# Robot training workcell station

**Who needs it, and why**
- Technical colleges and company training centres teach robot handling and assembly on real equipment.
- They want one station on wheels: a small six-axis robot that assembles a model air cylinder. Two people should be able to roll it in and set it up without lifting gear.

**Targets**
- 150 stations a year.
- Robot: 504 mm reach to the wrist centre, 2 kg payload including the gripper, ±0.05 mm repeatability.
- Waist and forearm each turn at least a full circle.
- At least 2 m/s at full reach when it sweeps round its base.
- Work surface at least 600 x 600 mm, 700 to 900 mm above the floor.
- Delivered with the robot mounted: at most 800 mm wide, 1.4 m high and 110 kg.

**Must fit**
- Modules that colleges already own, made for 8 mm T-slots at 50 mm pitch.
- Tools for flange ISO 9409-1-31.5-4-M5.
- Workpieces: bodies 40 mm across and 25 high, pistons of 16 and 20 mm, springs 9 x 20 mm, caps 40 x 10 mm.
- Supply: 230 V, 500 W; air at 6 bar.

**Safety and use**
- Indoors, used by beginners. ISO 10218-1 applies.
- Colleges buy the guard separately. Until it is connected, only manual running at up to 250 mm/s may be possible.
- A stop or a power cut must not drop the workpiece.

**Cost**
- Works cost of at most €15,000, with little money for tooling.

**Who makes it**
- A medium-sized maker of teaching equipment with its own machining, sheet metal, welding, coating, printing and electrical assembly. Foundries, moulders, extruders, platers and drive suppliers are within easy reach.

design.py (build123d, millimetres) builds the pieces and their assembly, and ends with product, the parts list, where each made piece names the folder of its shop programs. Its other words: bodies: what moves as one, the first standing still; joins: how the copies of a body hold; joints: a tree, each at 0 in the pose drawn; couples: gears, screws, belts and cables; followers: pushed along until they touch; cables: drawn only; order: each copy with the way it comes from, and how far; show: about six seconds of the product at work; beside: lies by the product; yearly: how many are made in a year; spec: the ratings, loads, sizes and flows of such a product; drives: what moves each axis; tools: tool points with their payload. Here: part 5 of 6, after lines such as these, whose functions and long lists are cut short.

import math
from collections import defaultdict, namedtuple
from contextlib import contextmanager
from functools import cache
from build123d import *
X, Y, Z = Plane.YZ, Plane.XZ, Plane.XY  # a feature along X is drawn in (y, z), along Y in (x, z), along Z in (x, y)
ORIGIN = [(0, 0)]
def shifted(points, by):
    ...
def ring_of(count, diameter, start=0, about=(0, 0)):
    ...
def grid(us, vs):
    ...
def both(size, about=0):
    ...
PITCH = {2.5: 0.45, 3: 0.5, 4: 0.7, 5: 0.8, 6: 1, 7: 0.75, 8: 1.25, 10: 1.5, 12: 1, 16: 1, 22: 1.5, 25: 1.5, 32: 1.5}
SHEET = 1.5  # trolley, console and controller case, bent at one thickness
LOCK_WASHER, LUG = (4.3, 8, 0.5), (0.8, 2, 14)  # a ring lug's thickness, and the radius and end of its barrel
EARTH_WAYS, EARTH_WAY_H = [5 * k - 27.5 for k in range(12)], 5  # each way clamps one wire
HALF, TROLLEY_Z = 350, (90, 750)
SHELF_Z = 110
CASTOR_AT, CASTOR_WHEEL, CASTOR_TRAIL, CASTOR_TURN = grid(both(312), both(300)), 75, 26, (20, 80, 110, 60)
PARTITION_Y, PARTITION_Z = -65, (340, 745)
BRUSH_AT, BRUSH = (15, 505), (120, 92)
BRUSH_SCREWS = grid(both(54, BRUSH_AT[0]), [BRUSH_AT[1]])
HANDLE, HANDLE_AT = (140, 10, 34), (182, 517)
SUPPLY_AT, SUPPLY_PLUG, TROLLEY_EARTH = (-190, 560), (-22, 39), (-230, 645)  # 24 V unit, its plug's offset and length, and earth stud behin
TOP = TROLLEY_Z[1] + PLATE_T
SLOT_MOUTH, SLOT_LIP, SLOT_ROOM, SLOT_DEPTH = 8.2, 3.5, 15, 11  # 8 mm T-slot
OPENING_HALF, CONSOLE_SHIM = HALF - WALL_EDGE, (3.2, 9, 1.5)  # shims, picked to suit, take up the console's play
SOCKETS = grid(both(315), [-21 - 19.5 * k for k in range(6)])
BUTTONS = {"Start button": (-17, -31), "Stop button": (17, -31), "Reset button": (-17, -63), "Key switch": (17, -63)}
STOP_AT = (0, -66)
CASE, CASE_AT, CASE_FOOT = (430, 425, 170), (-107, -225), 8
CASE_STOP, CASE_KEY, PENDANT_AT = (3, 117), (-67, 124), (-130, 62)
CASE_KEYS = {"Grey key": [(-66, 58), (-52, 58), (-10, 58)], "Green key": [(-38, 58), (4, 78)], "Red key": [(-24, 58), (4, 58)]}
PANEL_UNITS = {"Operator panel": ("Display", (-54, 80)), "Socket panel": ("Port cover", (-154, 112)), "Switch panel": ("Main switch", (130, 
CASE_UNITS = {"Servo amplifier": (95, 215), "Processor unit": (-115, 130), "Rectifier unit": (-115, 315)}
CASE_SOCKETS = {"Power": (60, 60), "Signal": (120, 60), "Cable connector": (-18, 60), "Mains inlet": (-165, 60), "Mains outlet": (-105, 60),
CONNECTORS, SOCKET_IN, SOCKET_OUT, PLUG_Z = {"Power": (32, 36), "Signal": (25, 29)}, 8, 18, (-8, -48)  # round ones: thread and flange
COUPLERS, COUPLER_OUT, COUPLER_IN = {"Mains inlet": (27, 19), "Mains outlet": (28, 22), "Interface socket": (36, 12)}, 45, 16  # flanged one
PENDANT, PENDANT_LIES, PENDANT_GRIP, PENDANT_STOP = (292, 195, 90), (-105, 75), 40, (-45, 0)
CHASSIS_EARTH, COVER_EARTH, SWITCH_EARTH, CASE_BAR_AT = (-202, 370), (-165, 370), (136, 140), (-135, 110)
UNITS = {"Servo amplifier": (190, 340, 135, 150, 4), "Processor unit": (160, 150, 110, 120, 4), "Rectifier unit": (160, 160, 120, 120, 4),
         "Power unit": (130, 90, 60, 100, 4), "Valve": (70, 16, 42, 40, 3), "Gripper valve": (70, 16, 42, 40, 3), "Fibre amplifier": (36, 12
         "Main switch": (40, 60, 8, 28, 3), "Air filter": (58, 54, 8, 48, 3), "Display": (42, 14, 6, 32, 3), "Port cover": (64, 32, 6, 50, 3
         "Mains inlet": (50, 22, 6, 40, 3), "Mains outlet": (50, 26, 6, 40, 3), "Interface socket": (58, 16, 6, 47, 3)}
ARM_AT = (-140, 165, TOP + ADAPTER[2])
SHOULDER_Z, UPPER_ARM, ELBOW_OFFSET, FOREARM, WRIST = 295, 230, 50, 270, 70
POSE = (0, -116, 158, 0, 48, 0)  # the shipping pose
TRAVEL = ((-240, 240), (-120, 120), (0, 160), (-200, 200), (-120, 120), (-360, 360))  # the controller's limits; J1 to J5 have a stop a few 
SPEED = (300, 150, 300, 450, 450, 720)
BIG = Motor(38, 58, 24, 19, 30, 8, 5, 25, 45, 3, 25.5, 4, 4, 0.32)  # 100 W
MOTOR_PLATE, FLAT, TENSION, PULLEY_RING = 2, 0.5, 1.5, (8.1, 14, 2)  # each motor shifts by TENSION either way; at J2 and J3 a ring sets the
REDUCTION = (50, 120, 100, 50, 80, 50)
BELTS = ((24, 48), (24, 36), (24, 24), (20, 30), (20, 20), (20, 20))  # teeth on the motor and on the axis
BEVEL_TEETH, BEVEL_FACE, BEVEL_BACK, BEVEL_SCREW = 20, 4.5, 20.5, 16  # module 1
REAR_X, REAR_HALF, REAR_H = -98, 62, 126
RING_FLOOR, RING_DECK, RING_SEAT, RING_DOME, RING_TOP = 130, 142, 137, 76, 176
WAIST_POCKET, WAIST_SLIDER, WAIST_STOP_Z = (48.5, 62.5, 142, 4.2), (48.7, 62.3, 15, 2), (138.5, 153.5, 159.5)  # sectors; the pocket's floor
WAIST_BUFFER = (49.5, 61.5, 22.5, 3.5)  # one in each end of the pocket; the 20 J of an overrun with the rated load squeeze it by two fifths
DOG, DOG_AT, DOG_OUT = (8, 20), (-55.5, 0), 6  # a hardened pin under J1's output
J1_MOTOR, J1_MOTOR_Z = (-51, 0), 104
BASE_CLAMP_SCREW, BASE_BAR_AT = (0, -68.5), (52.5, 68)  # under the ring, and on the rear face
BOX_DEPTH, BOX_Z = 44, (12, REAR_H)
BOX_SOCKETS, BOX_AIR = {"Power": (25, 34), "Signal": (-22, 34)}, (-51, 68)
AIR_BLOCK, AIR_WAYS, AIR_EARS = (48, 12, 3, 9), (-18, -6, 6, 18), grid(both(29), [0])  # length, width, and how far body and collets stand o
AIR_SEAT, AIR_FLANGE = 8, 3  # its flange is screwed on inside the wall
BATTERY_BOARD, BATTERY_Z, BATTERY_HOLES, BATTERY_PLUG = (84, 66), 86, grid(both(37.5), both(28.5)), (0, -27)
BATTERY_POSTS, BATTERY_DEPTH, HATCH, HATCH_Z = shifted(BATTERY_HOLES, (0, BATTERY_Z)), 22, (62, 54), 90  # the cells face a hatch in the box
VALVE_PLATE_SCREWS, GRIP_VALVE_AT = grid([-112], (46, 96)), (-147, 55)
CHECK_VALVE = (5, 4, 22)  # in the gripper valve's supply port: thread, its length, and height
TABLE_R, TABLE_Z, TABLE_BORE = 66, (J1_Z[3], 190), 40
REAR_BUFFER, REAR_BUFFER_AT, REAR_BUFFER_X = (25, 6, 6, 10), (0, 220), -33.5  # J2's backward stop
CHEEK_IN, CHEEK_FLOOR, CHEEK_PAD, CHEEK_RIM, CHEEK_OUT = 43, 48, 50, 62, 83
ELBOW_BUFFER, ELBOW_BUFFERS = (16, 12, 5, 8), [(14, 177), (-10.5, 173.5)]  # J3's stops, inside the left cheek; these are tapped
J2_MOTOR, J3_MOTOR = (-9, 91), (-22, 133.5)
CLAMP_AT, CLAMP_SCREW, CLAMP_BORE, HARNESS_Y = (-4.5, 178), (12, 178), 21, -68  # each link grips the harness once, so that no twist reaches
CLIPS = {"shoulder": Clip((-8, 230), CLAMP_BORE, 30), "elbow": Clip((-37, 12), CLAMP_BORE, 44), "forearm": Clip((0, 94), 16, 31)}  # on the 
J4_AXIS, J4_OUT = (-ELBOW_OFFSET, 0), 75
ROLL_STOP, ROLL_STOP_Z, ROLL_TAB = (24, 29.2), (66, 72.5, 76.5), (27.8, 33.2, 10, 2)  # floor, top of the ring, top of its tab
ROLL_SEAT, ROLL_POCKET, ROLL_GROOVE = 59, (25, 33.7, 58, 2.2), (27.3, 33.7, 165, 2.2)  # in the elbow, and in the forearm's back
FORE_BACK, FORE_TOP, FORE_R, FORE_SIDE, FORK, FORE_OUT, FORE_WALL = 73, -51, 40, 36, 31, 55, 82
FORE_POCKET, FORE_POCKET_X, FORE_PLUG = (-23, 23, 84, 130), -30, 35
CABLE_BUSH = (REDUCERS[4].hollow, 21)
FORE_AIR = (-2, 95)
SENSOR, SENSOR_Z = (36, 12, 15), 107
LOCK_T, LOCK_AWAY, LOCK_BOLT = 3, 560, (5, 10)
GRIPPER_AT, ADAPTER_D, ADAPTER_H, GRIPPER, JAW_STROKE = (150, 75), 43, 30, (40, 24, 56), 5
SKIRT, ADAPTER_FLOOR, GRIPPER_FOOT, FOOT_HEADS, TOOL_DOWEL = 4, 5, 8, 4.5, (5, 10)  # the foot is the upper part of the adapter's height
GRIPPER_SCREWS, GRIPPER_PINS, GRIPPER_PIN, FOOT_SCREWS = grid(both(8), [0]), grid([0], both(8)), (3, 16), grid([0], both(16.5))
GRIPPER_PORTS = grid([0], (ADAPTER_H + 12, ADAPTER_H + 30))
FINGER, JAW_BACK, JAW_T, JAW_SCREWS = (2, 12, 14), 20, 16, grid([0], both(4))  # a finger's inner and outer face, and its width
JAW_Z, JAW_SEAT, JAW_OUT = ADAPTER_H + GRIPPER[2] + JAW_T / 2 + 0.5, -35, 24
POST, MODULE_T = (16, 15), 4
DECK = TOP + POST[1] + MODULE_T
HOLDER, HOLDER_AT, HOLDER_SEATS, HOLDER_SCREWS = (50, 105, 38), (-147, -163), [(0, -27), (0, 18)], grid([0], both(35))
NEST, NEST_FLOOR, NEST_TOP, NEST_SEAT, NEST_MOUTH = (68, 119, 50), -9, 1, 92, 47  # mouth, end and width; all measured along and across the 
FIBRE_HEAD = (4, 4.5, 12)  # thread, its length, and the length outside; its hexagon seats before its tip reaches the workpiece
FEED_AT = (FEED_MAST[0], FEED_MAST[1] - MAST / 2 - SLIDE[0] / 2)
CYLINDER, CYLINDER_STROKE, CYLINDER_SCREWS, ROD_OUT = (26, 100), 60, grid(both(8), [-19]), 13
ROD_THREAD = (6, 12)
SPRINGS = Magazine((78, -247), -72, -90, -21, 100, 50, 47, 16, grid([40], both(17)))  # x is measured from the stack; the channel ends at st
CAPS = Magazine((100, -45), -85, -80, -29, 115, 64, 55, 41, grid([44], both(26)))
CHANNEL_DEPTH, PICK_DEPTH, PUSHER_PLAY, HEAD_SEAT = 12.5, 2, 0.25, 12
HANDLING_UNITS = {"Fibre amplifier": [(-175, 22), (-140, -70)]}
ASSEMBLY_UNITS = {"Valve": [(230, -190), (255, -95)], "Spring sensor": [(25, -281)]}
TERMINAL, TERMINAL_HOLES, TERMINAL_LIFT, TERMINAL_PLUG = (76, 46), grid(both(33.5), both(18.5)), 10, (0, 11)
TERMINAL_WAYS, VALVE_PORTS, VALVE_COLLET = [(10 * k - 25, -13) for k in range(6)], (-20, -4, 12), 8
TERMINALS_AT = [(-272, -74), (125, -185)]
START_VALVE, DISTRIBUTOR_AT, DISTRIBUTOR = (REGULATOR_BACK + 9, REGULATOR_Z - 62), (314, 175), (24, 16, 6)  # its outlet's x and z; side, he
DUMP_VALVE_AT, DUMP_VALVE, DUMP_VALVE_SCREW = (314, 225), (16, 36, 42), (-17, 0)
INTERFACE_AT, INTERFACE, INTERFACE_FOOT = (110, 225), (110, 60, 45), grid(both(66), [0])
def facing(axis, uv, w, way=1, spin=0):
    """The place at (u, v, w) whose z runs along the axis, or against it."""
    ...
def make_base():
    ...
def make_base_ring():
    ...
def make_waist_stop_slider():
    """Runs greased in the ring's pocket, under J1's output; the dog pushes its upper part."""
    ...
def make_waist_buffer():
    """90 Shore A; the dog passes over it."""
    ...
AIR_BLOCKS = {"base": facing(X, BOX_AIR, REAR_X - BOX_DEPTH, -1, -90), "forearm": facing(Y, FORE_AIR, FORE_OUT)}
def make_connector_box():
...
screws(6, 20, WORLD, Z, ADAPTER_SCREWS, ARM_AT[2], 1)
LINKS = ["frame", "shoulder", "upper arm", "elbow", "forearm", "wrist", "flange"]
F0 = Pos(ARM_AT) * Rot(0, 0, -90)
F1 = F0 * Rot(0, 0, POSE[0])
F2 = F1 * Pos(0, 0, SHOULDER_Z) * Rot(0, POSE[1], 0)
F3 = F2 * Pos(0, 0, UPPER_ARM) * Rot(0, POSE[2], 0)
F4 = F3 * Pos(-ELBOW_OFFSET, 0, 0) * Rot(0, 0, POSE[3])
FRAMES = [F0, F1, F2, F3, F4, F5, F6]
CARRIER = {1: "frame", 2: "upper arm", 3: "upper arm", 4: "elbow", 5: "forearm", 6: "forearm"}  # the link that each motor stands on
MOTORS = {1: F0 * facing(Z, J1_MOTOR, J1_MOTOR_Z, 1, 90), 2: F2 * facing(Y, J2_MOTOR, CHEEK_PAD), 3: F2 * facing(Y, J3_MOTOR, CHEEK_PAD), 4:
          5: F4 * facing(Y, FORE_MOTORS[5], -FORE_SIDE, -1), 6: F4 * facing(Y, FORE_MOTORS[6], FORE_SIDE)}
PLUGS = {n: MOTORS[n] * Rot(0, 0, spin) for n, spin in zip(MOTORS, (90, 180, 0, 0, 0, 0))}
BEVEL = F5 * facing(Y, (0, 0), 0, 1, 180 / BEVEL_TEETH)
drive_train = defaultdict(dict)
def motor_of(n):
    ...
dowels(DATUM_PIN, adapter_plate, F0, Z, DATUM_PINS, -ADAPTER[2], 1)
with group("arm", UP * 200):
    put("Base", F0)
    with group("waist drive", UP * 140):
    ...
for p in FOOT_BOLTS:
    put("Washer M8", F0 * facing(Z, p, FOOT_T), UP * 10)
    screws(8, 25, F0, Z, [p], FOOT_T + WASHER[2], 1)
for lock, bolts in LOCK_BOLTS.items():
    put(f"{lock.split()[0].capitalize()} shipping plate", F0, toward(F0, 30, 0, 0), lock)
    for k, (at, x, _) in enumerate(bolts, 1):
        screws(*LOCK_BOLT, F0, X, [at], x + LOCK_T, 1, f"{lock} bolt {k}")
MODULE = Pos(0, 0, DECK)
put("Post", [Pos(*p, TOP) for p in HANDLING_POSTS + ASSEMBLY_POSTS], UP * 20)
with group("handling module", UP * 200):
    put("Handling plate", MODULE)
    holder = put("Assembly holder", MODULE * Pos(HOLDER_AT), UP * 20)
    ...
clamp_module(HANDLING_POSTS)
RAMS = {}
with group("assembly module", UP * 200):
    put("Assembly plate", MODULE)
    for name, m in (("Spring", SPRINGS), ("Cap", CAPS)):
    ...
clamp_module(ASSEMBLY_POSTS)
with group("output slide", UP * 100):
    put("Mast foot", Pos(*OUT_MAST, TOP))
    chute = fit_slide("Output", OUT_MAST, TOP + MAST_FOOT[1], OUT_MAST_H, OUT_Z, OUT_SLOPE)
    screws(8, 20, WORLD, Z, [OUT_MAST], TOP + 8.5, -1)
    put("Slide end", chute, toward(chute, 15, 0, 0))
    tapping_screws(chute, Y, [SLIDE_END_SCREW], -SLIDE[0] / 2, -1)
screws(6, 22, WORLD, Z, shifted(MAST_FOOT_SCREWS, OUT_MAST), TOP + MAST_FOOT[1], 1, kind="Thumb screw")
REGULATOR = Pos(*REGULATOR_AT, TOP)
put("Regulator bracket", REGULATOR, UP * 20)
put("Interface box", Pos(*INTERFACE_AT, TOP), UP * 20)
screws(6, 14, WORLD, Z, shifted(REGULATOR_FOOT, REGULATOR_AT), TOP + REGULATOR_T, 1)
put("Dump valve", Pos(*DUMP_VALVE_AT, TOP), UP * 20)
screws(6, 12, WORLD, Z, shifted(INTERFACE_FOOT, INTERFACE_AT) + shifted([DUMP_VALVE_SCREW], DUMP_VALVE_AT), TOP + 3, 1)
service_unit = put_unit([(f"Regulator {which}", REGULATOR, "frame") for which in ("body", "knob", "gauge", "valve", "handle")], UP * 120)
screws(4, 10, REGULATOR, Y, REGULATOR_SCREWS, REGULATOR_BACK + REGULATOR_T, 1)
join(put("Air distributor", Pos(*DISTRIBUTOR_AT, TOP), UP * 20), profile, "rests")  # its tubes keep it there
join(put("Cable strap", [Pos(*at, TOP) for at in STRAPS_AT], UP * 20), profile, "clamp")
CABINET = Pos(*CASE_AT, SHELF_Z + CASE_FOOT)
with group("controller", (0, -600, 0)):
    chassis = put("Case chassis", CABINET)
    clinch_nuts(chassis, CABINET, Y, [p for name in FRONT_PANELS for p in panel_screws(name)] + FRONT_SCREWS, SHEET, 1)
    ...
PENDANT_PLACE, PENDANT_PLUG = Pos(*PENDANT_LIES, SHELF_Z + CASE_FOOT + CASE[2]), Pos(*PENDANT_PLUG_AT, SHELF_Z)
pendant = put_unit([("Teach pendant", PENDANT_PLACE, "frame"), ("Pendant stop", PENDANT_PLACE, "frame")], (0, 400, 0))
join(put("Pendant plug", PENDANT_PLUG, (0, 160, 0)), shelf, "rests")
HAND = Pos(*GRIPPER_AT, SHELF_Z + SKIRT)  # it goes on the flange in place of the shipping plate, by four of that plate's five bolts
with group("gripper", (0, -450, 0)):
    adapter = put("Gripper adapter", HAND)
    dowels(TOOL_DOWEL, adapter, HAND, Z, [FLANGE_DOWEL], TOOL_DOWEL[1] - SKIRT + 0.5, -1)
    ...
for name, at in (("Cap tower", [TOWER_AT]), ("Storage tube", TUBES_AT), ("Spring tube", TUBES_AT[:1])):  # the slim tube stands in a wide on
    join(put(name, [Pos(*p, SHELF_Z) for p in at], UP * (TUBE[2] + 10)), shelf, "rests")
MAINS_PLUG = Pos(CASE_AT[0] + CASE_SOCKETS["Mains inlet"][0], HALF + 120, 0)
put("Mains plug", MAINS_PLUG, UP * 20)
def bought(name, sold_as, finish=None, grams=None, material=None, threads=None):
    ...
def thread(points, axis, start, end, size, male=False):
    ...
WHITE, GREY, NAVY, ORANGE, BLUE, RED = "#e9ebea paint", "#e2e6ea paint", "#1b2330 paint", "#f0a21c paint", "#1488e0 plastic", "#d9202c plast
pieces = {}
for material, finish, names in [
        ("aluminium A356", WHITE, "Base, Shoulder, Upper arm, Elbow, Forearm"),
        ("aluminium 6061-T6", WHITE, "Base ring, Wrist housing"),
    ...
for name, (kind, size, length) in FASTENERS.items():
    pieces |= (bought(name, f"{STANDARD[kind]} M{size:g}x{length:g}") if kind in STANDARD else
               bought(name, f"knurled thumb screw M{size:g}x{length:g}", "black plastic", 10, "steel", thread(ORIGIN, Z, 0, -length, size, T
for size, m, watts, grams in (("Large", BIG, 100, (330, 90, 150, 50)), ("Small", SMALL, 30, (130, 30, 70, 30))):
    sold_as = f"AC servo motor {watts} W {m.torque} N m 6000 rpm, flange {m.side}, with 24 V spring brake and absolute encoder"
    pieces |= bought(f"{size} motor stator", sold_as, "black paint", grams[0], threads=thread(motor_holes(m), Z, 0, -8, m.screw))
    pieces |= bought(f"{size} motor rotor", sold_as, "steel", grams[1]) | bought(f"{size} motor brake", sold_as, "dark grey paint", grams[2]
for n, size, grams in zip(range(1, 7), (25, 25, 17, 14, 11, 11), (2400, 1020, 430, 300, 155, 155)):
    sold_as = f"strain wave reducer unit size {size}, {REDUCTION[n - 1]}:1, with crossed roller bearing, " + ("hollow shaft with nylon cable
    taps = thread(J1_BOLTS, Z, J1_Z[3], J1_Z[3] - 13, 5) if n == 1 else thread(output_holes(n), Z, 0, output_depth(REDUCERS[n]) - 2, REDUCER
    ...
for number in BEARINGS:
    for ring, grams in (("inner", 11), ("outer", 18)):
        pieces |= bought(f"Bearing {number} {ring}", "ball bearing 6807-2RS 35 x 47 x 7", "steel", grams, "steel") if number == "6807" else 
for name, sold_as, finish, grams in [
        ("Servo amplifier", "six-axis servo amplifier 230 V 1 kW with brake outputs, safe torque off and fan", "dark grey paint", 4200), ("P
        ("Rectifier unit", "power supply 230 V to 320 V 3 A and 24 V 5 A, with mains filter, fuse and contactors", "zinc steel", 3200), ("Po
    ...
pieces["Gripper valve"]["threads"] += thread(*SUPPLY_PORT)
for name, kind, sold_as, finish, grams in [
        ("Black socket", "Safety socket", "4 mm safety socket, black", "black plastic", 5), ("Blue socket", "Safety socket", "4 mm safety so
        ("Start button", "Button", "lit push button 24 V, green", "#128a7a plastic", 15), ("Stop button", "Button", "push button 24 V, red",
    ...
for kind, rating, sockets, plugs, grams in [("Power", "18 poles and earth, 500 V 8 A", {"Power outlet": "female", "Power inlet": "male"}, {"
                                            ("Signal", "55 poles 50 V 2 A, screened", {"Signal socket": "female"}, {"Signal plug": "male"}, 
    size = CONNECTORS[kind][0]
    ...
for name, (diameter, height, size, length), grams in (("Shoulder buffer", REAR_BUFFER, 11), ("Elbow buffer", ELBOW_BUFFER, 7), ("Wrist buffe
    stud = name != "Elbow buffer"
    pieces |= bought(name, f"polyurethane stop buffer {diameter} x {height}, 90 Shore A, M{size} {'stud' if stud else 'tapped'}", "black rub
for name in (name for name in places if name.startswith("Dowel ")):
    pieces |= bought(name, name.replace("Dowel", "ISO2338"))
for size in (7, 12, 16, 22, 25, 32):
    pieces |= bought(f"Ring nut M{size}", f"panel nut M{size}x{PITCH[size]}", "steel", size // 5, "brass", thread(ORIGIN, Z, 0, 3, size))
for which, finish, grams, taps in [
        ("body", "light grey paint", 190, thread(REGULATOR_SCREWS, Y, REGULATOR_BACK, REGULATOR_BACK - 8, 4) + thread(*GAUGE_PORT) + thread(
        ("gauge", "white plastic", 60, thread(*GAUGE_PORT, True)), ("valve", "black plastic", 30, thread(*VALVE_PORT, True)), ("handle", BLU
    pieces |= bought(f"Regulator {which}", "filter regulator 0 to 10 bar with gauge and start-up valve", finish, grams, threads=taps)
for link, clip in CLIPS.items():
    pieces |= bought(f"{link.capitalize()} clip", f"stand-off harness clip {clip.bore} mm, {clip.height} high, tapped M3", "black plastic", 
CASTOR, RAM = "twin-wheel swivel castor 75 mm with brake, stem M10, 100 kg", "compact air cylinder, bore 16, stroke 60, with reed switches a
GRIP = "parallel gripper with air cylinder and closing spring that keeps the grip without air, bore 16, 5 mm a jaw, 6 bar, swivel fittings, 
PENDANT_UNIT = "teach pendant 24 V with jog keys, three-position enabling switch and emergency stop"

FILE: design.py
for entry in [
        bought("Castor stem", CASTOR, "zinc steel", 60, threads=thread(ORIGIN, Z, TROLLEY_Z[0], TROLLEY_Z[0] + 12, 10, True)), bought("Castor fork", CASTOR, "zinc steel", 120), bought("Castor wheel", CASTOR, "dark grey rubber", 170),
        bought("Cylinder barrel", RAM, "aluminium", 130), bought("Cylinder rod", RAM, "steel", 35, threads=thread(ORIGIN, X, -ROD_OUT, -ROD_OUT - ROD_THREAD[1], ROD_THREAD[0], True)),
        bought("Gripper body", GRIP, "aluminium", 150, threads=thread(GRIPPER_SCREWS, Z, ADAPTER_H, ADAPTER_H + 10, 4)),
        bought("Gripper slide", GRIP, "steel", 17, threads=thread(shifted(JAW_SCREWS, (0, JAW_Z)), X, FINGER[1], FINGER[0], 4)),
        bought("Fibre head", "diffuse fibre-optic head M4 with 1 m of fibre, cut to length", "steel", 2, threads=thread(ORIGIN, Z, 0, -FIBRE_HEAD[1], FIBRE_HEAD[0], True)),
        bought("Teach pendant", PENDANT_UNIT, "black plastic", 880), bought("Pendant stop", PENDANT_UNIT, RED, 20), bought("Pendant plug", "round pendant plug, 24 V", "steel", 70),
        bought("Dump valve", "3/2 solenoid exhaust valve 24 V 1 W, normally closed, 6 mm ports, with silencer", "black plastic", 70),
        bought("Check valve", "non-return valve M5 to 4 mm push-in, 10 bar", "steel", 6, threads=thread(ORIGIN, Z, 0, -CHECK_VALVE[1], CHECK_VALVE[0], True)),
        bought("Stop dog", "hardened dowel pin ISO 8734 {} x {}".format(*DOG), "steel", 8, "bearing steel 100Cr6"), bought("Insert", "INSERT M3x4"),
        bought("Earth bar", "earth terminal bar, 12 screw ways for 2.5 mm2", "brass", 35, "brass"), bought("Cable strap", "hook-and-loop cable strap with clip foot for 8 mm T-slots", "black plastic", 3, "PA6"),
        bought("Pulley ring", "spacer ring 8 x 14 x 2", "steel", 2, "steel"), bought("Console shim", "spacer washer 3.2 x 9 x 1.5", "zinc steel", 0.65, "steel"),
        bought("Mitre gear", "mitre bevel gear, module 1, 20 teeth, bore 6, hardened", "steel", 18, "steel", thread([(0, BEVEL_SCREW)], X, 3, 8, 3)),
        bought("Weld nut", "weld nut DIN 929 M10", "steel", 10, "mild steel S235", thread(ORIGIN, Z, 0, 8, 10)),
        bought("Slot nut", "slot nut M6 for 8 mm T-slots", "zinc steel", 7, "steel", thread(ORIGIN, Z, -SLOT_LIP, -8.5, 6)),
        bought("Standoff", "hexagon standoff M3 x 10, male and female", "brass", 2, "brass", thread(ORIGIN, Z, 0, -MODULE_T, 3, True) + thread(ORIGIN, Z, TERMINAL_LIFT, TERMINAL_LIFT - 6, 3)),
        bought("Cable brush", "brush cable entry 120 x 92", "black plastic", 50, threads=thread(shifted(BRUSH_SCREWS, (-BRUSH_AT[0], -BRUSH_AT[1])), Z, 0, 4.5, 3)),
        bought("Motor spacer", "spacer sleeve 4.3 x 9 x 24", "zinc steel", 9, "steel"), bought("Root plug", f"ribbed blanking plug for a {FORE_PLUG} mm hole", "white plastic", 3, "LDPE"),
        bought("Air block", "four-way bulkhead union, push-in on both sides, for 4 mm tube", "black plastic", 20), bought("Air distributor", "push-in distributor, 6 mm to 3 x 4 mm", "black plastic", 15),
        bought("Mast cap", "cover cap 40 x 40 with ribbed peg", "black plastic", 6, "PA6"), bought("Harness clamp", "stand-off harness clip 21 mm", "black plastic", 2, "PA6"),
        bought("Clinch nut", "CLINCH M3"), bought("Earth stud", "STUD M4x10"), bought("Ring lug", "crimp ring terminal M4 for 1.5 mm2", "steel", 1, "copper"),
        bought("Cable bush", "ribbed cable bush {} x {} x 7".format(*CABLE_BUSH), "black plastic", 1, "PA6"), bought("Toothed washer", "toothed lock washer DIN 6798 A 4.3", "zinc steel", 0.15, "steel"), bought("Sub-D plug", "15-pin sub-D socket with its plug and hood", "black plastic", 30),
        bought("Interface box", "I/O interface box 24 V, 12 inputs, 5 outputs, stop relay, 24-pin plug", "dark grey plastic", 300),
        bought("Square legend plate", "emergency stop legend plate 52 x 52", "#f5c518 plastic", 3), bought("Round legend plate", "emergency stop legend plate 46", "#f5c518 plastic", 2),
        bought("Colour sensor", "fibre-optic diffuse sensor 24 V, with two through holes", "white plastic", 12), bought("Mains plug", "mains plug CEE 7/7, 250 V 16 A", "black plastic", 45),
        bought("Bow handle", "bow handle 140 x 10, tapped M4", "black paint", 40, "aluminium", thread(grid(both(HANDLE[0] / 2), [0]), Z, 0, 10, 4)), bought("Earth nut", "ISO4032 M4"),
        bought("Tapping screw", "TAPPING 2.9x9.5"), bought("Washer M8", "ISO7089 M8"), bought("Holder pin", "ISO2338 4x16"), bought("Case foot", "FOOT 20x8")]:
    pieces |= entry


def hinge(name, on, moves, place, axis=(0, 0, 1), **words):
    return {"name": name, "type": "hinge", "on": on, "moves": moves, "at": list(place.position), "axis": list(toward(place, *axis)), **words}


def slider(name, place, axis, travel, **words):
    return {**hinge(name, "frame", name, place, axis), "type": "slide", "range": [0, travel], **words}


joints, couples, drives = [], [], []
BOLT_TURNS = 360 * (LOCK_BOLT[1] + 2) / PITCH[LOCK_BOLT[0]]
UNBOLTED = {f"{lock} bolt {k}": BOLT_TURNS for lock, bolts in LOCK_BOLTS.items() for k in range(1, len(bolts) + 1)}
UNLOCKED = UNBOLTED | {lock: LOCK_AWAY for lock in LOCK_BOLTS}
RAISED = {"J2": 0, "J3": 90}  # the arm is unfolded before it slews or rolls; J2 runs its whole range across the plate's rear edge
CLEAR_OF_THE_CELL = (RAISED, {"J1": 180, "J3": 30}, {"J2": 0}, RAISED, RAISED, {})
EFFICIENCY, PEAKS = 0.7, (98, 110, 37, 15, 11, 8.3)  # of a strain wave gear; the peak torque that each reducer bears
for n in range(1, 7):
    train, (a, b), pitching = drive_train[n], BELTS[n - 1], n in (2, 3, 5)
    first = UNLOCKED | {name: angle - POSE[int(name[1]) - 1] for name, angle in CLEAR_OF_THE_CELL[n - 1].items()}
    joints.append(hinge(f"J{n}", LINKS[n - 1], LINKS[n], FRAMES[n], (0, 1, 0) if pitching else (0, 0, 1), range=[end - POSE[n - 1] for end in TRAVEL[n - 1]], after=first))
    joints.append(hinge(f"J{n} input", "wrist" if n == 6 else CARRIER[n], f"J{n} input", FRAMES[n], (0, 1, 0) if pitching else (0, 0, 1)))
    joints.append(hinge(f"J{n} motor", CARRIER[n], f"J{n} motor", MOTORS[n], (0, 0, -1 if n == 5 else 1)))
    couples.append({"follows": f"J{n} input", "drive": f"J{n}", "ratio": REDUCTION[n - 1] * (1 if n == 2 else -1), "between": train["gears"], "unit": True})
    if n == 6:
        joints.append(hinge("bevel shaft", "wrist", "bevel shaft", BEVEL))
        couples.append({"follows": "bevel shaft", "drive": "J6 input", "ratio": -1, "between": mitres})
    couples.append({"follows": f"J{n} motor", "drive": "bevel shaft" if n == 6 else f"J{n} input", "between": [train["driver"], train["driven"]], "belt": train["belt"]})
    rated = motor_of(n).torque * REDUCTION[n - 1] * b / a * EFFICIENCY
    drives.append({"joint": f"J{n}", "by": train["motor"], "rated": round(rated, 1), "peak": round(min(3 * rated, PEAKS[n - 1]), 1), "speed": SPEED[n - 1], "brake": True, **({"with": "J5"} if n == 6 else {})})
for name, (ram, pair) in RAMS.items():
    joints.append(slider(name, ram, (-1, 0, 0), CYLINDER_STROKE))
    drives.append({"joint": name, "by": pair, "rated": 90, "peak": 120, "speed": 300})
for name, s, finger in (("right jaw", 1, FINGERS[1]), ("left jaw", -1, FINGERS[2])):  # one piston moves both jaws together
    joints.append(slider(name, HAND * Pos(0, 0, JAW_Z), (s, 0, 0), JAW_STROKE))
    drives.append({"joint": name, "by": [FINGERS[0], finger], "rated": 90, "peak": 100, "speed": 100})
for n, place in enumerate(CASTORS, 1):
    joints.append(hinge(f"swivel {n}", "frame", f"fork {n}", place))
    joints.append(hinge(f"wheel {n}", f"fork {n}", f"wheel {n}", place * Pos(CASTOR_TRAIL, 0, CASTOR_WHEEL / 2), (0, 1, 0), holds_by=[f"Castor fork-{n}", f"Castor wheel-{n}"]))
for lock, bolts in LOCK_BOLTS.items():
    heads = {f"{lock} bolt {k}": (link, F0 * facing(X, at, x + LOCK_T)) for k, (at, x, link) in enumerate(bolts, 1)}
    joints += [{**hinge(name, link, name, head), "type": "screw", "pitch": PITCH[LOCK_BOLT[0]], "range": [0, BOLT_TURNS], "comes_out": True} for name, (link, head) in heads.items()]
    joints.append(slider(lock, heads[f"{lock} bolt 1"][1], (0, 0, 1), LOCK_AWAY, loose=True, after={name: BOLT_TURNS for name in heads}))  # once unbolted, the plate is laid aside
joints.append(hinge("waist stop", "frame", "waist stop", F0, range=list(both(WAIST_POCKET[2] - 2 * WAIST_BUFFER[2] - WAIST_SLIDER[2]))))
joints.append(hinge("roll stop", "elbow", "roll stop", F3 * Pos(J4_AXIS), range=list(both(ROLL_POCKET[2] - ROLL_TAB[2]))))
followers = [{"joint": name, "between": pair, "pushed": True} for name, pair in STOPS.items()]

# Supply rails
#   230 V AC, 10 A: mains plug, mains inlet, main switch, rectifier unit (filter, fuse, two contactors); the mains outlet feeds the power unit.
#   Earth, one wire to a terminal: mains inlet to the controller's earth bar, and from there to the mains outlet, the power outlet, rectifier, amplifier and a stud each on chassis, cover
#     and switch panel; by the power unit's lead to the trolley's stud; by the power cable and the arm's power inlet to the earth bar on the base, and from there to base ring, shoulder,
#     upper arm, elbow, forearm and the earth core of each motor lead. No motor lies beyond the forearm.
#   320 V DC, 3 A: rectifier unit to servo amplifier. The safety unit opens the contactors and the amplifier's safe torque off, in two channels: for the three emergency stops,
#     in manual mode for the enabling switch, and in automatic mode for the guard socket. An empty socket counts as an open guard, and no bridging plug is supplied.
#   Motors J1 to J3 (100 W, 2.4 A peak) and J4 to J6 (30 W, 1 A peak): the amplifier's six channels, by the power cable (18 phases and earth) to the base,
#     then one four-core lead each, through the hollows of J1, the J2 and J3 journals and J4.
#   Their 24 V brakes (0.25 A each) and 5 V encoders: the amplifier, by the signal cable (36 of its 55 cores) to the base, then one screened lead each, the same way.
#   3.6 V, 0.1 mA: battery board, through its fuse, to the back of the base's signal socket, where the six encoder leads end; it needs no cable outside the arm.
#   24 V DC, 5 A: rectifier unit to the brakes (1.5 A) and the processor (1.5 A), which serves the front panel, the pendant, the console and, by the signal cable, the colour sensor.
#   24 V DC, 4.5 A: power unit to the interface box, which serves the gripper valve's two coils and, by the terminal boards, the module valves (1 W each), sensors and reed switches.
#     The safety unit holds the box's stop relay; on a stop it drops all coils and the dump valve, which vents the pushers.
#   Air, 6 bar: coupling plug, filter regulator, start-up valve, dump valve, distributor; two valves to the magazine cylinders; check valve and gripper valve to two of the arm's four air lines.
#     On a stop or a power cut the gripper valve stays as it is and the check valve shuts its air in, so the jaws keep their force; the gripper's spring holds on if that air leaks away.
cables = []
CABLE_BEND = 3.2  # radius, in diameters


def on(frame, *points, body="frame"):
    return [(body, (frame * Pos(p)).position) for p in points]


def cable(d, finish, corners, bend=None):
    """Straight runs between the corners, joined by arcs."""
    bends = bend if isinstance(bend, list) else [bend or CABLE_BEND * d] * len(corners)
    ways = [(q - p).normalized() for (_, p), (_, q) in zip(corners, corners[1:])]
    through = [(*corners[0], ways[0])]
    for (body, p), a, b, r in zip(corners[1:], ways, ways[1:], bends[1:]):
        half = math.radians(a.get_angle(b)) / 2
        arc = [(p - a * r * math.tan(half), a), (p + (b - a).normalized() * (r / math.cos(half) - r), (a + b).normalized()), (p + b * r * math.tan(half), b)] if half > 1e-3 else [(p, a)]
        through += [(body, *spot) for spot in arc]
    through.append((*corners[-1], ways[-1]))
    cables.append({"d": d, "finish": finish, "through": [[body, list(p), list(way)] for body, p, way in through]})


def lane(corners, aside):
    """One cable's own corners in a bundle that follows these; aside is its place in the bundle at the first."""
    ways = [(q - p).normalized() for (_, p), (_, q) in zip(corners, corners[1:])]
    own = []
    for (body, p), a, b in zip(corners, ways[:1] + ways, ways + ways[-1:]):
        lean = aside.dot(b) / (1 + a.dot(b))
        own.append((body, p + aside - a * lean))
        aside -= (a + b) * lean
    return own


BLACK, GREY_LEAD, EARTH_LEAD, TUBING = "black rubber", "#b9bcc0 plastic", "#9fc43a plastic", BLUE
BACK = REAR_X - BOX_DEPTH
# The harness has no jacket: its leads and tubes lie loose and greased between the clips, and fill 35% of the hollows of J1 and J4.
# It twists over 370 mm for J1 and 250 for J4, and the slack behind the base's clamp lets the connector box be drawn 50 mm off
CLIP_X, CLIP_Z = CLIPS["shoulder"].at
BASE_RUN = (BASE_CLAMP_SCREW[1] + CLAMP_SCREW[0] - CLAMP_AT[0], RING_FLOOR + HARNESS_Y + CHEEK_FLOOR)
HARNESS = (on(F4, (0, 0, FORE_WALL), body="forearm") + on(F3, (-ELBOW_OFFSET, 0, 12), (-58, -14, -30), (-85, 18, -30), (-85, 25, 9), (0, 2, 0), body="elbow")
           + on(F2, (0, HARNESS_Y, UPPER_ARM), (-10, HARNESS_Y, 115), (0, HARNESS_Y, 0), body="upper arm")
           + on(F1, (0, 0, SHOULDER_Z), (CLIP_X, 0, CLIP_Z + 12), (CLIP_X, 0, CLIP_Z - 12), (0, 0, TABLE_Z[1]), body="shoulder")
           + on(F0, (0, 0, 30), (58, 0, 30), (34, *BASE_RUN), (-34, *BASE_RUN), (-40, -38, 24), (-86, -33, 28)))
JOINS_AT = {"forearm": 0, "elbow": 4, "upper arm": 8, "shoulder": 10}  # the corner at which a link's own leads join it


def harness(d, finish, head, aside, tail):
    """From its head it joins the bundle at its own link's corner, and leaves it at the base's rear window."""
    way = head + lane(HARNESS, toward(F4, *aside, 0))[JOINS_AT[head[0][0]]:]
    cable(d, finish, way + tail)
    return way

def plug(n, kind, *away):
    """One of a motor's two sockets, and its lead's first corners in the frame of the motor's link."""
    socket, link = PLUGS[n] * Pos(plug_at(motor_of(n))), CARRIER[n]
    return lane(on(socket, (0, 0, 0), (13.5, 0, 0), body=link) + on(FRAMES[LINKS.index(link)], *away, body=link), toward(socket, 0, PLUG_APART * SIDES[kind], 0))


def socket_pin(kind, k):
    y, z = ring_of(8, 0.6 * CONNECTORS[kind][0], 0, BOX_SOCKETS[kind])[k]
    return on(F0, (BACK + 26, y, z), (BACK + 3 + SOCKET_IN, y, z))


def earth_way(bar, k, lead):
    """Into one way of an earth bar, from that far beside it."""
    return on(bar, (EARTH_WAYS[k], lead, EARTH_WAY_H), (EARTH_WAYS[k], 0, EARTH_WAY_H))


SIDES, BAR_LEAD = {"Power": 1, "Signal": -1}, -24
CORE, INNER, OUTER, SPARE = ring_of(3, 3.8), ring_of(7, 11.4), ring_of(7, 16.8, 180 / 7), ring_of(7, 18)  # places in the bundle; the first two rings pass J4
MOTOR_WAYS = {2: [(-41.5, HARNESS_Y, J2_MOTOR[1])], 3: [(10.5, HARNESS_Y, J3_MOTOR[1]), (10.5, HARNESS_Y, 80)], 4: [(-84, -14, 14)], 5: [(26, 12, 126)], 6: [(26, -12, 126)]}
MOTOR_LANES = {2: OUTER[0:2], 3: OUTER[2:4], 4: OUTER[4:6], 5: (INNER[0], CORE[0]), 6: (INNER[6], CORE[2])}
for k, kind in enumerate(SIDES):
    for n in MOTORS:
        d, finish = (motor_of(n).lead, BLACK) if kind == "Power" else (3, GREY_LEAD)
        if n == 1:
            sheath = plug(1, kind, (-83.5, 0, 100))
            cable(d, finish, sheath + on(F0, (BACK + 31, BOX_SOCKETS[kind][0], 100)) + socket_pin(kind, 0))  # with a service loop
        else:
            aside = MOTOR_LANES[n][k]
            sheath = harness(d, finish, plug(n, kind, *MOTOR_WAYS[n]) + on(F4, *[(*aside, 106)] * (n > 4), body="forearm"), aside, socket_pin(kind, n - 1))
        if kind == "Power":  # its earth core runs inside the sheath, and leaves it ahead of the inlet
            cable(1.5, EARTH_LEAD, sheath + earth_way(BASE_BAR, 10 if n == 1 else n - 2, BAR_LEAD), [CABLE_BEND * d] * (len(sheath) - 1) + [5, 5])
harness(2.5, GREY_LEAD, on(F4, (FORE_POCKET_X, 0, SENSOR_Z), (*CORE[1], SENSOR_Z), body="forearm"), CORE[1], socket_pin("Signal", 6))
COLLETS = [(u, 0, -AIR_SEAT - AIR_FLANGE) for u in AIR_WAYS]
for (u, _, w), aside in zip(COLLETS, INNER[4:0:-1]):
    x, z = FORE_AIR[0] + u, FORE_AIR[1]
    neck = on(F4, (x, FORE_OUT + w, z), (x, FORK, z), (0.8 * x, FORK, z + 26), (*aside, z + 26), body="forearm")
    harness(4, TUBING, neck, aside, on(F0, (REAR_X - 8, -36, BOX_AIR[1] - u)) + on(F0 * AIR_BLOCKS["base"], (-u, 0, w - 14), (-u, 0, w)))
y, z = BOX_SOCKETS["Signal"]
cable(2.5, RED, on(F0, (BACK + BATTERY_DEPTH, 0, BATTERY_Z + BATTERY_PLUG[1]), (BACK + 8, 0, BATTERY_Z + BATTERY_PLUG[1]), (BACK + 8, 0, z + 8), (BACK + 32, 0, z + 8), (BACK + 32, y, z), (BACK + 3 + SOCKET_IN, y, z)))
cable(2.5, EARTH_LEAD, on(F0, (BACK + 3 + SOCKET_IN, *BOX_SOCKETS["Power"]), (BACK + 30, *BOX_SOCKETS["Power"])) + earth_way(BASE_BAR, 9, 2 * BAR_LEAD))
cable(2.5, EARTH_LEAD, on(lugs["arm"], (0, 0, 0), (12, 0, 0), (12, 0, 32)) + on(F0, (-64, 36, 96)) + earth_way(BASE_BAR, 11, BAR_LEAD))
for k, (link, corners, aside) in enumerate((("forearm", [(-18, -38.5, 114), (*INNER[5], 114)], INNER[5]), ("elbow", [(-88, -14, 0)], OUTER[6]), ("upper arm", [(-14, -60, 120)], SPARE[0]), ("shoulder", [(0, 4, 268)], SPARE[3]))):
    harness(2.5, EARTH_LEAD, on(lugs[link], (0, 0, 0), (9, 0, 0), body=link) + on(FRAMES[LINKS.index(link)], *corners, body=link), aside, earth_way(BASE_BAR, 5 + k, BAR_LEAD))

# controller
OUTSIDE = {name: -PLUG_Z[1] - SHEET if name in CONNECTORS else COUPLER_OUT for name in CASE_SOCKETS}
TAILS = {name: CASE[1] - (SHEET + SOCKET_IN if name in CONNECTORS else COUPLER_IN) for name in CASE_SOCKETS}
REAR = {name: (CABINET * Pos(x, CASE[1] + OUTSIDE[name], z)).position for name, (x, z) in CASE_SOCKETS.items()}
BEHIND = HALF + 55
for kind, d, behind in (("Power", 14, BEHIND), ("Signal", 12, BEHIND + 16)):
    start, end = (F0 * Pos(BACK + 3 + PLUG_Z[1], *BOX_SOCKETS[kind])).position, REAR[kind]
    cable(d, BLACK, on(WORLD, start, (start.X, behind, start.Z), (end.X, behind, end.Z), end), 45)
cord, start = MAINS_PLUG.position + Vector(0, 0, 18), REAR["Mains inlet"]
cable(8, BLACK, on(WORLD, start, (cord.X, HALF + 20, start.Z), (cord.X, HALF + 70, cord.Z), cord), 30)
SUPPLY, start = Vector(SUPPLY_AT[0], PARTITION_Y + SHEET + UNITS["Power unit"][2], SUPPLY_AT[1]), REAR["Mains outlet"]
cable(7, BLACK, on(WORLD, start, start + (0, 40, 0), (start.X, start.Y + 40, SUPPLY.Z), SUPPLY + (*SUPPLY_PLUG, 0)))
start, end = (PENDANT_PLACE * Pos(PENDANT[0] / 2 + 20, 0, PENDANT_GRIP + 20)).position, (PENDANT_PLUG * Pos(0, 0, 15)).position
cable(8, RED, on(WORLD, start, (135, start.Y, start.Z), (135, 300, 200), (135, 300, SHELF_Z + 5), (230, 300, SHELF_Z + 5), (230, end.Y, end.Z), end), 28)


def side_of(name, axis, s):
    return CASE_UNITS[name][axis] + s * UNITS[name][axis] / 2


for name, unit in (("Power", "Servo amplifier"), ("Signal", "Servo amplifier"), ("Mains inlet", "Rectifier unit"), ("Mains outlet", "Rectifier unit")):
    x, z = CASE_SOCKETS[name]
    cable(8, BLACK, on(CABINET, (x, TAILS[name], z), (x, side_of(unit, 1, 1), z)))
x, z = CASE_SOCKETS["Signal"]
cable(3, GREY_LEAD, on(CABINET, (x, TAILS["Signal"], z + 8), (x, 402, z + 8), (-18, 402, z + 15), (-18, 180, z + 15), (side_of("Processor unit", 0, 1), 180, z + 15)))  # the colour sensor's cores
AISLE, lid = TAILS["Mains inlet"] - 9, CASE[2] - 12  # between the units and the rear wall; under the cover
for name, k in (("Mains inlet", 1), ("Mains outlet", 10)):
    x, z = CASE_SOCKETS[name]
    cable(2.5, EARTH_LEAD, on(CABINET, (x, TAILS[name], z + 6), (x, AISLE, z + 6), (x, AISLE, z + 22)) + earth_way(CASE_BAR, k, -16))
x, z = CASE_SOCKETS["Power"]
cable(2.5, EARTH_LEAD, on(CABINET, (x, TAILS["Power"], z + 10), (x, AISLE + 6, z + 10), (x, AISLE + 6, 130)) + earth_way(CASE_BAR, 11, 20))
cable(2.5, EARTH_LEAD, on(CABINET, (20, side_of("Servo amplifier", 1, 1), 125), (20, AISLE, 125), (-60, AISLE, 140)) + earth_way(CASE_BAR, 8, 30))
cable(2.5, EARTH_LEAD, on(CABINET, (CASE_BAR_AT[0] + EARTH_WAYS[5], side_of("Rectifier unit", 1, 1), CASE_BAR_AT[1] - 20)) + earth_way(CASE_BAR, 5, -20))
cable(2.5, EARTH_LEAD, on(lugs[chassis], (0, 0, 0), (AISLE - CHASSIS_EARTH[1] - LUG[2], 0, 0)) + on(CABINET, (CHASSIS_EARTH[0], AISLE, 88)) + earth_way(CASE_BAR, 0, -14))
cable(2.5, EARTH_LEAD, on(lugs[cover], (0, 0, 0), (160, 0, 0), (160, 0, 31)) + earth_way(CASE_BAR, 2, 25))  # its loop lets the cover be lifted
cable(2.5, EARTH_LEAD, on(lugs["Switch panel-1"], (0, 0, 0), (9, 0, 0), (9, 0, 22)) + on(CABINET, (100, 42, lid), (-100, 280, lid)) + earth_way(CASE_BAR, 4, 45))
cable(2.5, EARTH_LEAD, on(lugs[partition], (0, 0, 0), (TROLLEY_EARTH[1] - LUG[2] - SUPPLY_AT[1] - UNITS["Power unit"][1] / 2, 0, 0)))
for name in ("Cable connector", "Interface socket", "Guard socket"):
    x, z = CASE_SOCKETS[name]
    cable(5, GREY_LEAD, on(CABINET, (x, TAILS[name], z), (x, 180, z), (side_of("Processor unit", 0, 1), 180, z)))
for unit, y in (("Rectifier unit", 300), ("Processor unit", 130)):
    cable(6, BLACK, on(CABINET, (side_of(unit, 0, 1), y, 95), (side_of("Servo amplifier", 0, -1), y, 95)))
cable(4, GREY_LEAD, on(CABINET, (-115, side_of("Processor unit", 1, 1), 95), (-115, side_of("Rectifier unit", 1, -1), 95)))
x, z = PANEL_UNITS["Switch panel"][1]
cable(6, BLACK, on(CABINET, (x, -SHEET, z), (x, 22, z), (x, 45, lid), (-70, 300, lid), (-70, 300, SHEET + UNITS["Rectifier unit"][2])))
PANEL_LEADS = [(CASE_STOP, DEVICES["Emergency stop"][3] - 2.5), (CASE_KEY, DEVICES["Mode switch"][3] - SHEET)]
for (x, z), y in PANEL_LEADS:
    cable(2, GREY_LEAD, on(CABINET, (x, y, z), (x, y + 7, z), (x - 60, y + 7, 100), (x - 60, side_of("Processor unit", 1, -1), 100)), 6)
for (x, z), y in [(PENDANT_AT, DEVICES["Pendant socket"][3] - SHEET), *[(at, -SHEET) for unit, at in PANEL_UNITS.values() if unit != "Main switch"], *[(at, DEVICES["Key"][3] - SHEET) for keys in CASE_KEYS.values() for at in keys]]:
    for aside, finish in ((1, RED), (-1, BLACK)):
        u, v = min(x, -42) - z / 20, z - 8 + aside
        cable(1.5, finish, on(CABINET, (x, y, z + aside), (x, y + 8, z + aside), (u, 45, v), (u, side_of("Processor unit", 1, -1), v)))

# console: its leads pass the brush to the controller
CONSOLE_LEADS = [(PANEL_X[0] + x, y, SHEET - DEVICES["Button"][3]) for x, y in BUTTONS.values()] + [(PANEL_X[-1], STOP_AT[1], SHEET + 1 - DEVICES["Emergency stop"][3])]
CONSOLE_LEADS += [(x, y, -DEVICES["Safety socket"][3]) for x, y in SOCKETS]
for k, (x, y, z) in enumerate(CONSOLE_LEADS):
    u, (a, b) = BRUSH_AT[0] + 3 * (k - 8), (ring_of(6, 5) + ring_of(11, 10))[k]
    end = REAR["Cable connector"] + (a, 0, b)
    cable(2.5, GREY_LEAD, on(CONSOLE, (x, y, z), (x, y, z - 45)) + on(WORLD, (u, PARTITION_Y - 60, 640), (u, PARTITION_Y - 40, BRUSH_AT[1]), (u, PARTITION_Y + 60, BRUSH_AT[1]), (end.X + 25, end.Y - 20, BRUSH_AT[1]), (end.X + 25, end.Y + 45 - b, 330), end + (0, 45 - b, 0), end), 15)

# on the plate
LYING = TOP + 3.2
FRONT, SIDE = INTERFACE_AT[1] - INTERFACE[1] / 2, INTERFACE_AT[1] + INTERFACE[1] / 2
for x, start in ((90, SUPPLY + (30, 0, 0)), (125, REAR["Interface socket"])):
    cable(5, GREY_LEAD, on(WORLD, start, (start.X, HALF + 25, start.Z), (x, HALF + 25, TOP + 20), (x, SIDE, TOP + 20)), 20)
HOODS = [Vector(x + TERMINAL_PLUG[0], y + TERMINAL_PLUG[1], DECK + TERMINAL_LIFT + 47.6) for x, y in TERMINALS_AT]
cable(6, GREY_LEAD, on(WORLD, HOODS[0], HOODS[0] + (0, 0, 25), (-340, HOODS[0].Y, HOODS[0].Z + 25), (-340, HOODS[0].Y, LYING), (-340, 54, LYING), (85, 54, LYING), (85, 160, LYING), (85, FRONT, TOP + 20)), 20)
cable(8, GREY_LEAD, on(WORLD, HOODS[1], HOODS[1] + (0, 0, 110), (270, -135, HOODS[1].Z + 110), (328, -70, LYING + 1), (328, 62, LYING + 1), (135, 62, LYING + 1), (135, 160, LYING + 1), (135, FRONT, TOP + 20)), [0, 70, 70, 50, 40, 40, 40])


def terminal(board, k):
    """A way of a terminal board's connectors, from above."""
    x, y = TERMINALS_AT[board][0] + TERMINAL_WAYS[k][0], TERMINALS_AT[board][1] + TERMINAL_WAYS[k][1]
    return on(MODULE, (x, y, TERMINAL_LIFT + 34 + 3 * k), (x, y, TERMINAL_LIFT + 1.6))


def port(at, k, rise):
    """Up from a valve's port: the supply is the middle one."""
    x, top = at[0] + VALVE_PORTS[k], VALVE_TOP
    return on(MODULE, (x, at[1], top), (x, at[1], top + rise))


BRANCH, COLLAR = Vector(*DISTRIBUTOR_AT, TOP + DISTRIBUTOR[1] / 2), DISTRIBUTOR[0] / 2 + DISTRIBUTOR[2]
DUMP, DUMP_COLLAR = Vector(*DUMP_VALVE_AT, BRANCH.Z), DUMP_VALVE[1] / 2 + DISTRIBUTOR[2]
cable(6, TUBING, on(REGULATOR, (START_VALVE[0], 0, START_VALVE[1]), (START_VALVE[0], 0, DISTRIBUTOR[1] / 2)) + on(WORLD, DUMP + (0, DUMP_COLLAR, 0)))
cable(6, TUBING, on(WORLD, DUMP - (0, DUMP_COLLAR, 0), BRANCH + (0, COLLAR, 0)))
cable(3, BLACK, on(WORLD, DUMP + (-DUMP_VALVE[0] / 2, 0, 25), (INTERFACE_AT[0] + INTERFACE[0] / 2, DUMP.Y, DUMP.Z + 25)))
for k, (m, at) in enumerate(zip((SPRINGS, CAPS), ASSEMBLY_UNITS["Valve"])):
    ram_x, top, x = m.at[0] + m.end, m.height - CHANNEL_DEPTH / 2 + CYLINDER[0] / 2 + 12, 338 + 5 * k
    for way, along in ((0, 12), (2, CYLINDER[1] - 12)):
        cable(4, TUBING, port(at, way, top - 25) + on(MODULE, (ram_x + along, m.at[1], top + 25), (ram_x + along, m.at[1], top)), 20)
    outlet = BRANCH + (10 * k - 5, -COLLAR, 0)
    cable(4, TUBING, port(at, 1, 30) + on(WORLD, (x - 28, at[1], DECK + 80), (x, at[1] + 30, LYING), (x, 110, LYING), outlet - (0, 25, 0), outlet), 22)
    nose = at[0] - UNITS["Valve"][0] / 2
    cable(3, BLACK, on(MODULE, (nose, at[1], 30), (nose - 22 - 70 * k, at[1], 30), *[(128, -140, 40), (128, -140, 85), (150, -199, 85)][:3 * k]) + terminal(1, 5 - k))
    cable(2.5, BLACK, on(MODULE, (ram_x + 30, m.at[1] + (1 - 2 * k) * (CYLINDER[0] / 2 - 2), top - 25), (ram_x + 30, m.at[1] + (1 - 2 * k) * 30, top - 25), (ram_x - 30, m.at[1] + (1 - 2 * k) * 30, 125), *[(120, -150, 125)][:k]) + terminal(1, 3 - k), 12)
x, y = ASSEMBLY_UNITS["Spring sensor"][0]
cable(3, BLACK, on(MODULE, (x + UNITS["Spring sensor"][0] / 2, y, 8), (195, y, 8), (195, -215, 8), (140, -215, 8), (122, -215, 44)) + terminal(1, 0))  # under the cylinder, out of the jaws' way
for k, (x, y) in enumerate(HANDLING_UNITS["Fibre amplifier"]):
    cable(3, BLACK, on(MODULE, (x - 10, y, UNITS["Fibre amplifier"][2]), (x - 10, y, 56), (-222, -55 - 45 * k, 56)) + terminal(0, 5 - k))
x, y = HANDLING_UNITS["Fibre amplifier"][0]
cable(2.2, BLACK, on(MODULE, (x + 18, y, 14), (x + 45, y, 14), (x + 45, FEED_AT[1], 8)) + on(NEST_HEAD, (0, 0, FIBRE_HEAD[2] + 6), (0, 0, FIBRE_HEAD[2])), 15)
x, y = HANDLING_UNITS["Fibre amplifier"][1]
cable(2.2, BLACK, on(MODULE, (x + 18, y, 14), (x + 48, y, 14)) + on(HOLDER_HEAD, (0, 0, FIBRE_HEAD[2] + 18), (0, 0, FIBRE_HEAD[2])), 15)

GRIP_PORTS = [(F0 * Pos(GRIP_VALVE_AT[0], REAR_HALF + 2 + VALVE_TOP, GRIP_VALVE_AT[1] - u)).position for u in VALVE_PORTS]
for start, u, out in zip(GRIP_PORTS[::2], AIR_WAYS[:1:-1], (34, 22)):
    end = (F0 * Pos(BACK - AIR_BLOCK[3], BOX_AIR[0], BOX_AIR[1] + u)).position
    cable(4, TUBING, on(WORLD, start, start + (out, 0, 0), (start.X + out, 340, start.Z), (start.X - 30, 340, end.Z), (end.X, 340, end.Z), end))
cable(4, TUBING, on(WORLD, GRIP_PORTS[1] + (CHECK_VALVE[2], 0, 0), GRIP_PORTS[1] + (70, 0, 0), (215, 300, BRANCH.Z), (215, BRANCH.Y, BRANCH.Z), BRANCH - (COLLAR, 0, 0)), 30)
for out, rise, x in ((30, 25, 70), (20, 31, 78)):  # a lead to each coil
    start = (F0 * Pos(GRIP_VALVE_AT[0], REAR_HALF + out, GRIP_VALVE_AT[1] + UNITS["Gripper valve"][0] / 2)).position
    cable(3, BLACK, on(WORLD, start, start + (0, 0, rise), (x, INTERFACE_AT[1], start.Z + rise), (x, INTERFACE_AT[1], TOP + INTERFACE[2])), 18)

# The gripper's two tubes and its fibre lie coiled behind it, in a spiral wrap. On the arm they plug into the forearm's air block and the colour sensor,
# and hang in one free loop beside the wrist: the tubes' 630 mm span the 320 mm to the ports, their bends, and a whole turn of J6 either way
WRAP = 10
LOOP = on(HAND, *[(x, y, WRAP / 2 - SKIRT) for x, y in ((55, 50), (55, 90), (55, 128), (185, 128), (185, 55), (78, 55), (78, 108), (120, 108), (168, 108), (168, 70), (125, 70))])
for (y, z), x, aside in zip(GRIPPER_PORTS, (47, 55), (-2.1, 2.1)):
    cable(4, TUBING, on(HAND, (GRIPPER[0] / 2 + 9, y, z), (x, y, z)) + lane(LOOP, Vector(aside, 0, -1)), 16)
cable(2.2, BLACK, on(FIBRE, (0, 0, FIBRE_HEAD[2]), (0, 0, 36), body="right jaw") + lane(LOOP, Vector(0, 0, 2)), 16)
cable(WRAP, TUBING, LOOP[1:-3], 16)


def reach(x, y, z):
    """The move that puts the flange, pointing down, at that point of the cell."""
    dx, dy = ARM_AT[1] - y, x - ARM_AT[0]
    out, up, fore = math.hypot(dx, dy), z + WRIST - ARM_AT[2] - SHOULDER_Z, math.hypot(FOREARM, ELBOW_OFFSET)
    bend = math.acos((out ** 2 + up ** 2 - UPPER_ARM ** 2 - fore ** 2) / (2 * UPPER_ARM * fore))
    j2 = math.degrees(math.atan2(out, up) - math.atan2(fore * math.sin(bend), UPPER_ARM + fore * math.cos(bend)))
    j3 = math.degrees(bend + math.atan2(ELBOW_OFFSET, FOREARM))
    return {f"J{n}": round(angle - POSE[n - 1], 1) for n, angle in ((1, math.degrees(math.atan2(dy, dx))), (2, j2), (3, j3), (5, 180 - j2 - j3))}


HOVER, PICK = DECK + 260, DECK + 150
NEST_AT = (FEED * Pos(NEST_SEAT, 0, NEST_FLOOR)).position
show = [{"move": UNBOLTED, "seconds": 0.4}, {"move": UNLOCKED, "seconds": 0.4},
        {"move": {"J2": 100, "J3": -60, "J4": 120}, "seconds": 1.2},
        {"move": {**reach(*HOLDER_AT, HOVER), "J4": 0}, "seconds": 1},
        {"move": reach(NEST_AT.X + 45, NEST_AT.Y - 30, PICK), "seconds": 0.6},
        {"move": reach(*HOLDER_AT, PICK), "seconds": 0.6},
        {"move": {**reach(SPRINGS.at[0] - CYLINDER_STROKE, -190, HOVER), "spring pusher": CYLINDER_STROKE}, "seconds": 0.7},
        {"move": {**reach(CAPS.at[0] - CYLINDER_STROKE, CAPS.at[1], PICK + 20), "cap pusher": CYLINDER_STROKE, "spring pusher": 0, "J6": -180}, "seconds": 0.7},
        {"move": {**reach(*HOLDER_AT, PICK), "cap pusher": 0, "J6": 180}, "seconds": 0.8},
        {"move": {**reach(150, 80, HOVER + 60), "J6": 0}, "seconds": 0.8}]

if __name__ == "__main__":
    assembly = Compound(children=[
        *[place * make_shelf() for place in places["Shelf"]],  # Shelf
        *[place * make_castor_rail() for place in places["Castor rail"]],  # Castor rail
        *[place * make_nut(10, 17, 8) for place in places["Weld nut"]],  # Weld nut
        *[place * make_left_wall() for place in places["Left wall"]],  # Left wall
        *[place * make_partition() for place in places["Partition"]],  # Partition
        *[place * make_right_wall() for place in places["Right wall"]],  # Right wall
        *[place * make_front_rail() for place in places["Front rail"]],  # Front rail
        *[place * make_rear_rail() for place in places["Rear rail"]],  # Rear rail
        *[place * make_console_angle() for place in places["Console angle"]],  # Console angle
        *[place * make_clinch_nut() for place in places["Clinch nut"]],  # Clinch nut
        *[place * make_hand_slot_trim() for place in places["Hand slot trim"]],  # Hand slot trim
        *[place * make_castor("stem") for place in places["Castor stem"]],  # Castor stem
        *[place * make_castor("fork") for place in places["Castor fork"]],  # Castor fork
        *[place * make_castor("wheel") for place in places["Castor wheel"]],  # Castor wheel
        *[place * make_cable_brush() for place in places["Cable brush"]],  # Cable brush
        *[place * make_bow_handle() for place in places["Bow handle"]],  # Bow handle
        *[place * make_unit("Power unit") for place in places["Power unit"]],  # Power unit
        *[place * make_earth_stud() for place in places["Earth stud"]],  # Earth stud
        *[place * make_sleeve(*LOCK_WASHER) for place in places["Toothed washer"]],  # Toothed washer
        *[place * make_ring_lug() for place in places["Ring lug"]],  # Ring lug
        *[place * make_nut(4, 7, 3.2) for place in places["Earth nut"]],  # Earth nut
        *[place * make_console() for place in places["Console"]],  # Console
        *[place * make_sleeve(*CONSOLE_SHIM) for place in places["Console shim"]],  # Console shim
        *[place * make_button_panel() for place in places["Button panel"]],  # Button panel
        *[place * make_blank_panel() for place in places["Blank panel"]],  # Blank panel
        *[place * make_stop_panel() for place in places["Stop panel"]],  # Stop panel
        *[place * make_device("Safety socket") for place in places["Black socket"]],  # Black socket
        *[place * make_nut(12, 16, 3) for place in places["Ring nut M12"]],  # Ring nut M12
        *[place * make_device("Safety socket") for place in places["Blue socket"]],  # Blue socket
        *[place * make_device("Button") for place in places["Start button"]],  # Start button
        *[place * make_nut(16, 20, 3) for place in places["Ring nut M16"]],  # Ring nut M16
        *[place * make_device("Button") for place in places["Stop button"]],  # Stop button
        *[place * make_device("Button") for place in places["Reset button"]],  # Reset button
        *[place * make_device("Key switch") for place in places["Key switch"]],  # Key switch
        *[place * make_legend_plate(True) for place in places["Square legend plate"]],  # Square legend plate
        *[place * make_device("Emergency stop") for place in places["Emergency stop"]],  # Emergency stop
        *[place * make_nut(22, 26, 3) for place in places["Ring nut M22"]],  # Ring nut M22
        *[place * make_plate_profile() for place in places["Plate profile"]],  # Plate profile
        *[place * make_slot_nut() for place in places["Slot nut"]],  # Slot nut
        *[place * make_edge_cap() for place in places["Edge cap"]],  # Edge cap
        *[place * make_joining_bar() for place in places["Joining bar"]],  # Joining bar
        *[place * make_adapter_plate() for place in places["Adapter plate"]],  # Adapter plate
        *[place * make_base() for place in places["Base"]],  # Base
        *[place * make_base_ring() for place in places["Base ring"]],  # Base ring
        *[place * make_waist_buffer() for place in places["Waist buffer"]],  # Waist buffer
        *[place * make_waist_stop_slider() for place in places["Waist stop slider"]],  # Waist stop slider
        *[place * make_pin(*DOG) for place in places["Stop dog"]],  # Stop dog
        *[place * make_waist_reducer("housing") for place in places["J1 reducer housing"]],  # J1 reducer housing
        *[place * make_waist_reducer("output") for place in places["J1 reducer output"]],  # J1 reducer output
        *[place * make_waist_reducer("input") for place in places["J1 reducer input"]],  # J1 reducer input
        *[place * make_pulley_48() for place in places["Pulley 48"]],  # Pulley 48
        *[place * make_sleeve(4.3, 9, RING_FLOOR - J1_MOTOR_Z - MOTOR_PLATE) for place in places["Motor spacer"]],  # Motor spacer
        *[place * make_motor_stator(BIG) for place in places["Large motor stator"]],  # Large motor stator
        *[place * make_motor_rotor(BIG) for place in places["Large motor rotor"]],  # Large motor rotor

        *[place * make_motor_brake(BIG) for place in places["Large motor brake"]],  # Large motor brake
        *[place * make_motor_encoder(BIG) for place in places["Large motor encoder"]],  # Large motor encoder
        *[place * make_large_motor_plate() for place in places["Large motor plate"]],  # Large motor plate
        *[place * make_sleeve(*PULLEY_RING) for place in places["Pulley ring"]],  # Pulley ring
        *[place * make_pulley_24() for place in places["Pulley 24"]],  # Pulley 24
        *[place * make_belt(1) for place in places["J1 belt"]],  # J1 belt
        *[place * make_connector_box() for place in places["Connector box"]],  # Connector box
        *[place * make_battery_board() for place in places["Battery board"]],  # Battery board
        *[place * make_device("Cable connector") for place in places["Cable connector"]],  # Cable connector
        *[place * make_socket("Power") for place in places["Power inlet"]],  # Power inlet
        *[place * make_socket("Power") for place in places["Power outlet"]],  # Power outlet
        *[place * make_plug("Power") for place in places["Power coupler"]],  # Power coupler
        *[place * make_plug("Power") for place in places["Power plug"]],  # Power plug
        *[place * make_nut(32, 36, 3) for place in places["Ring nut M32"]],  # Ring nut M32
        *[place * make_socket("Signal") for place in places["Signal socket"]],  # Signal socket
        *[place * make_plug("Signal") for place in places["Signal plug"]],  # Signal plug
        *[place * make_nut(25, 30, 3) for place in places["Ring nut M25"]],  # Ring nut M25
        *[place * make_air_block() for place in places["Air block"]],  # Air block
        *[place * make_valve_plate() for place in places["Valve plate"]],  # Valve plate
        *[place * make_unit("Valve") for place in places["Valve"]],  # Valve
        *[place * make_unit("Gripper valve") for place in places["Gripper valve"]],  # Gripper valve
        *[place * make_check_valve() for place in places["Check valve"]],  # Check valve
        *[place * make_earth_bar() for place in places["Earth bar"]],  # Earth bar
        *[place * make_insert() for place in places["Insert"]],  # Insert
        *[place * make_battery_cover() for place in places["Battery cover"]],  # Battery cover
        *[place * make_shoulder() for place in places["Shoulder"]],  # Shoulder
        *[place * make_bumper() for place in places["Bumper"]],  # Bumper
        *[place * make_buffer(*REAR_BUFFER) for place in places["Shoulder buffer"]],  # Shoulder buffer
        *[place * make_buffer(*ELBOW_BUFFER, tapped=True) for place in places["Elbow buffer"]],  # Elbow buffer
        *[place * make_upper_arm() for place in places["Upper arm"]],  # Upper arm
        *[place * make_reducer_housing(2) for place in places["J2 reducer housing"]],  # J2 reducer housing
        *[place * make_reducer_output(2) for place in places["J2 reducer output"]],  # J2 reducer output
        *[place * make_reducer_input(2) for place in places["J2 reducer input"]],  # J2 reducer input
        *[place * make_pulley_36() for place in places["Pulley 36"]],  # Pulley 36
        *[place * make_bearing_ring("6807", True) for place in places["Bearing 6807 inner"]],  # Bearing 6807 inner
        *[place * make_bearing_ring("6807", False) for place in places["Bearing 6807 outer"]],  # Bearing 6807 outer
        *[place * make_journal() for place in places["Journal"]],  # Journal
        *[place * make_elbow() for place in places["Elbow"]],  # Elbow
        *[place * make_reducer_housing(3) for place in places["J3 reducer housing"]],  # J3 reducer housing
        *[place * make_reducer_output(3) for place in places["J3 reducer output"]],  # J3 reducer output
        *[place * make_reducer_input(3) for place in places["J3 reducer input"]],  # J3 reducer input
        *[place * make_harness_clamp() for place in places["Harness clamp"]],  # Harness clamp
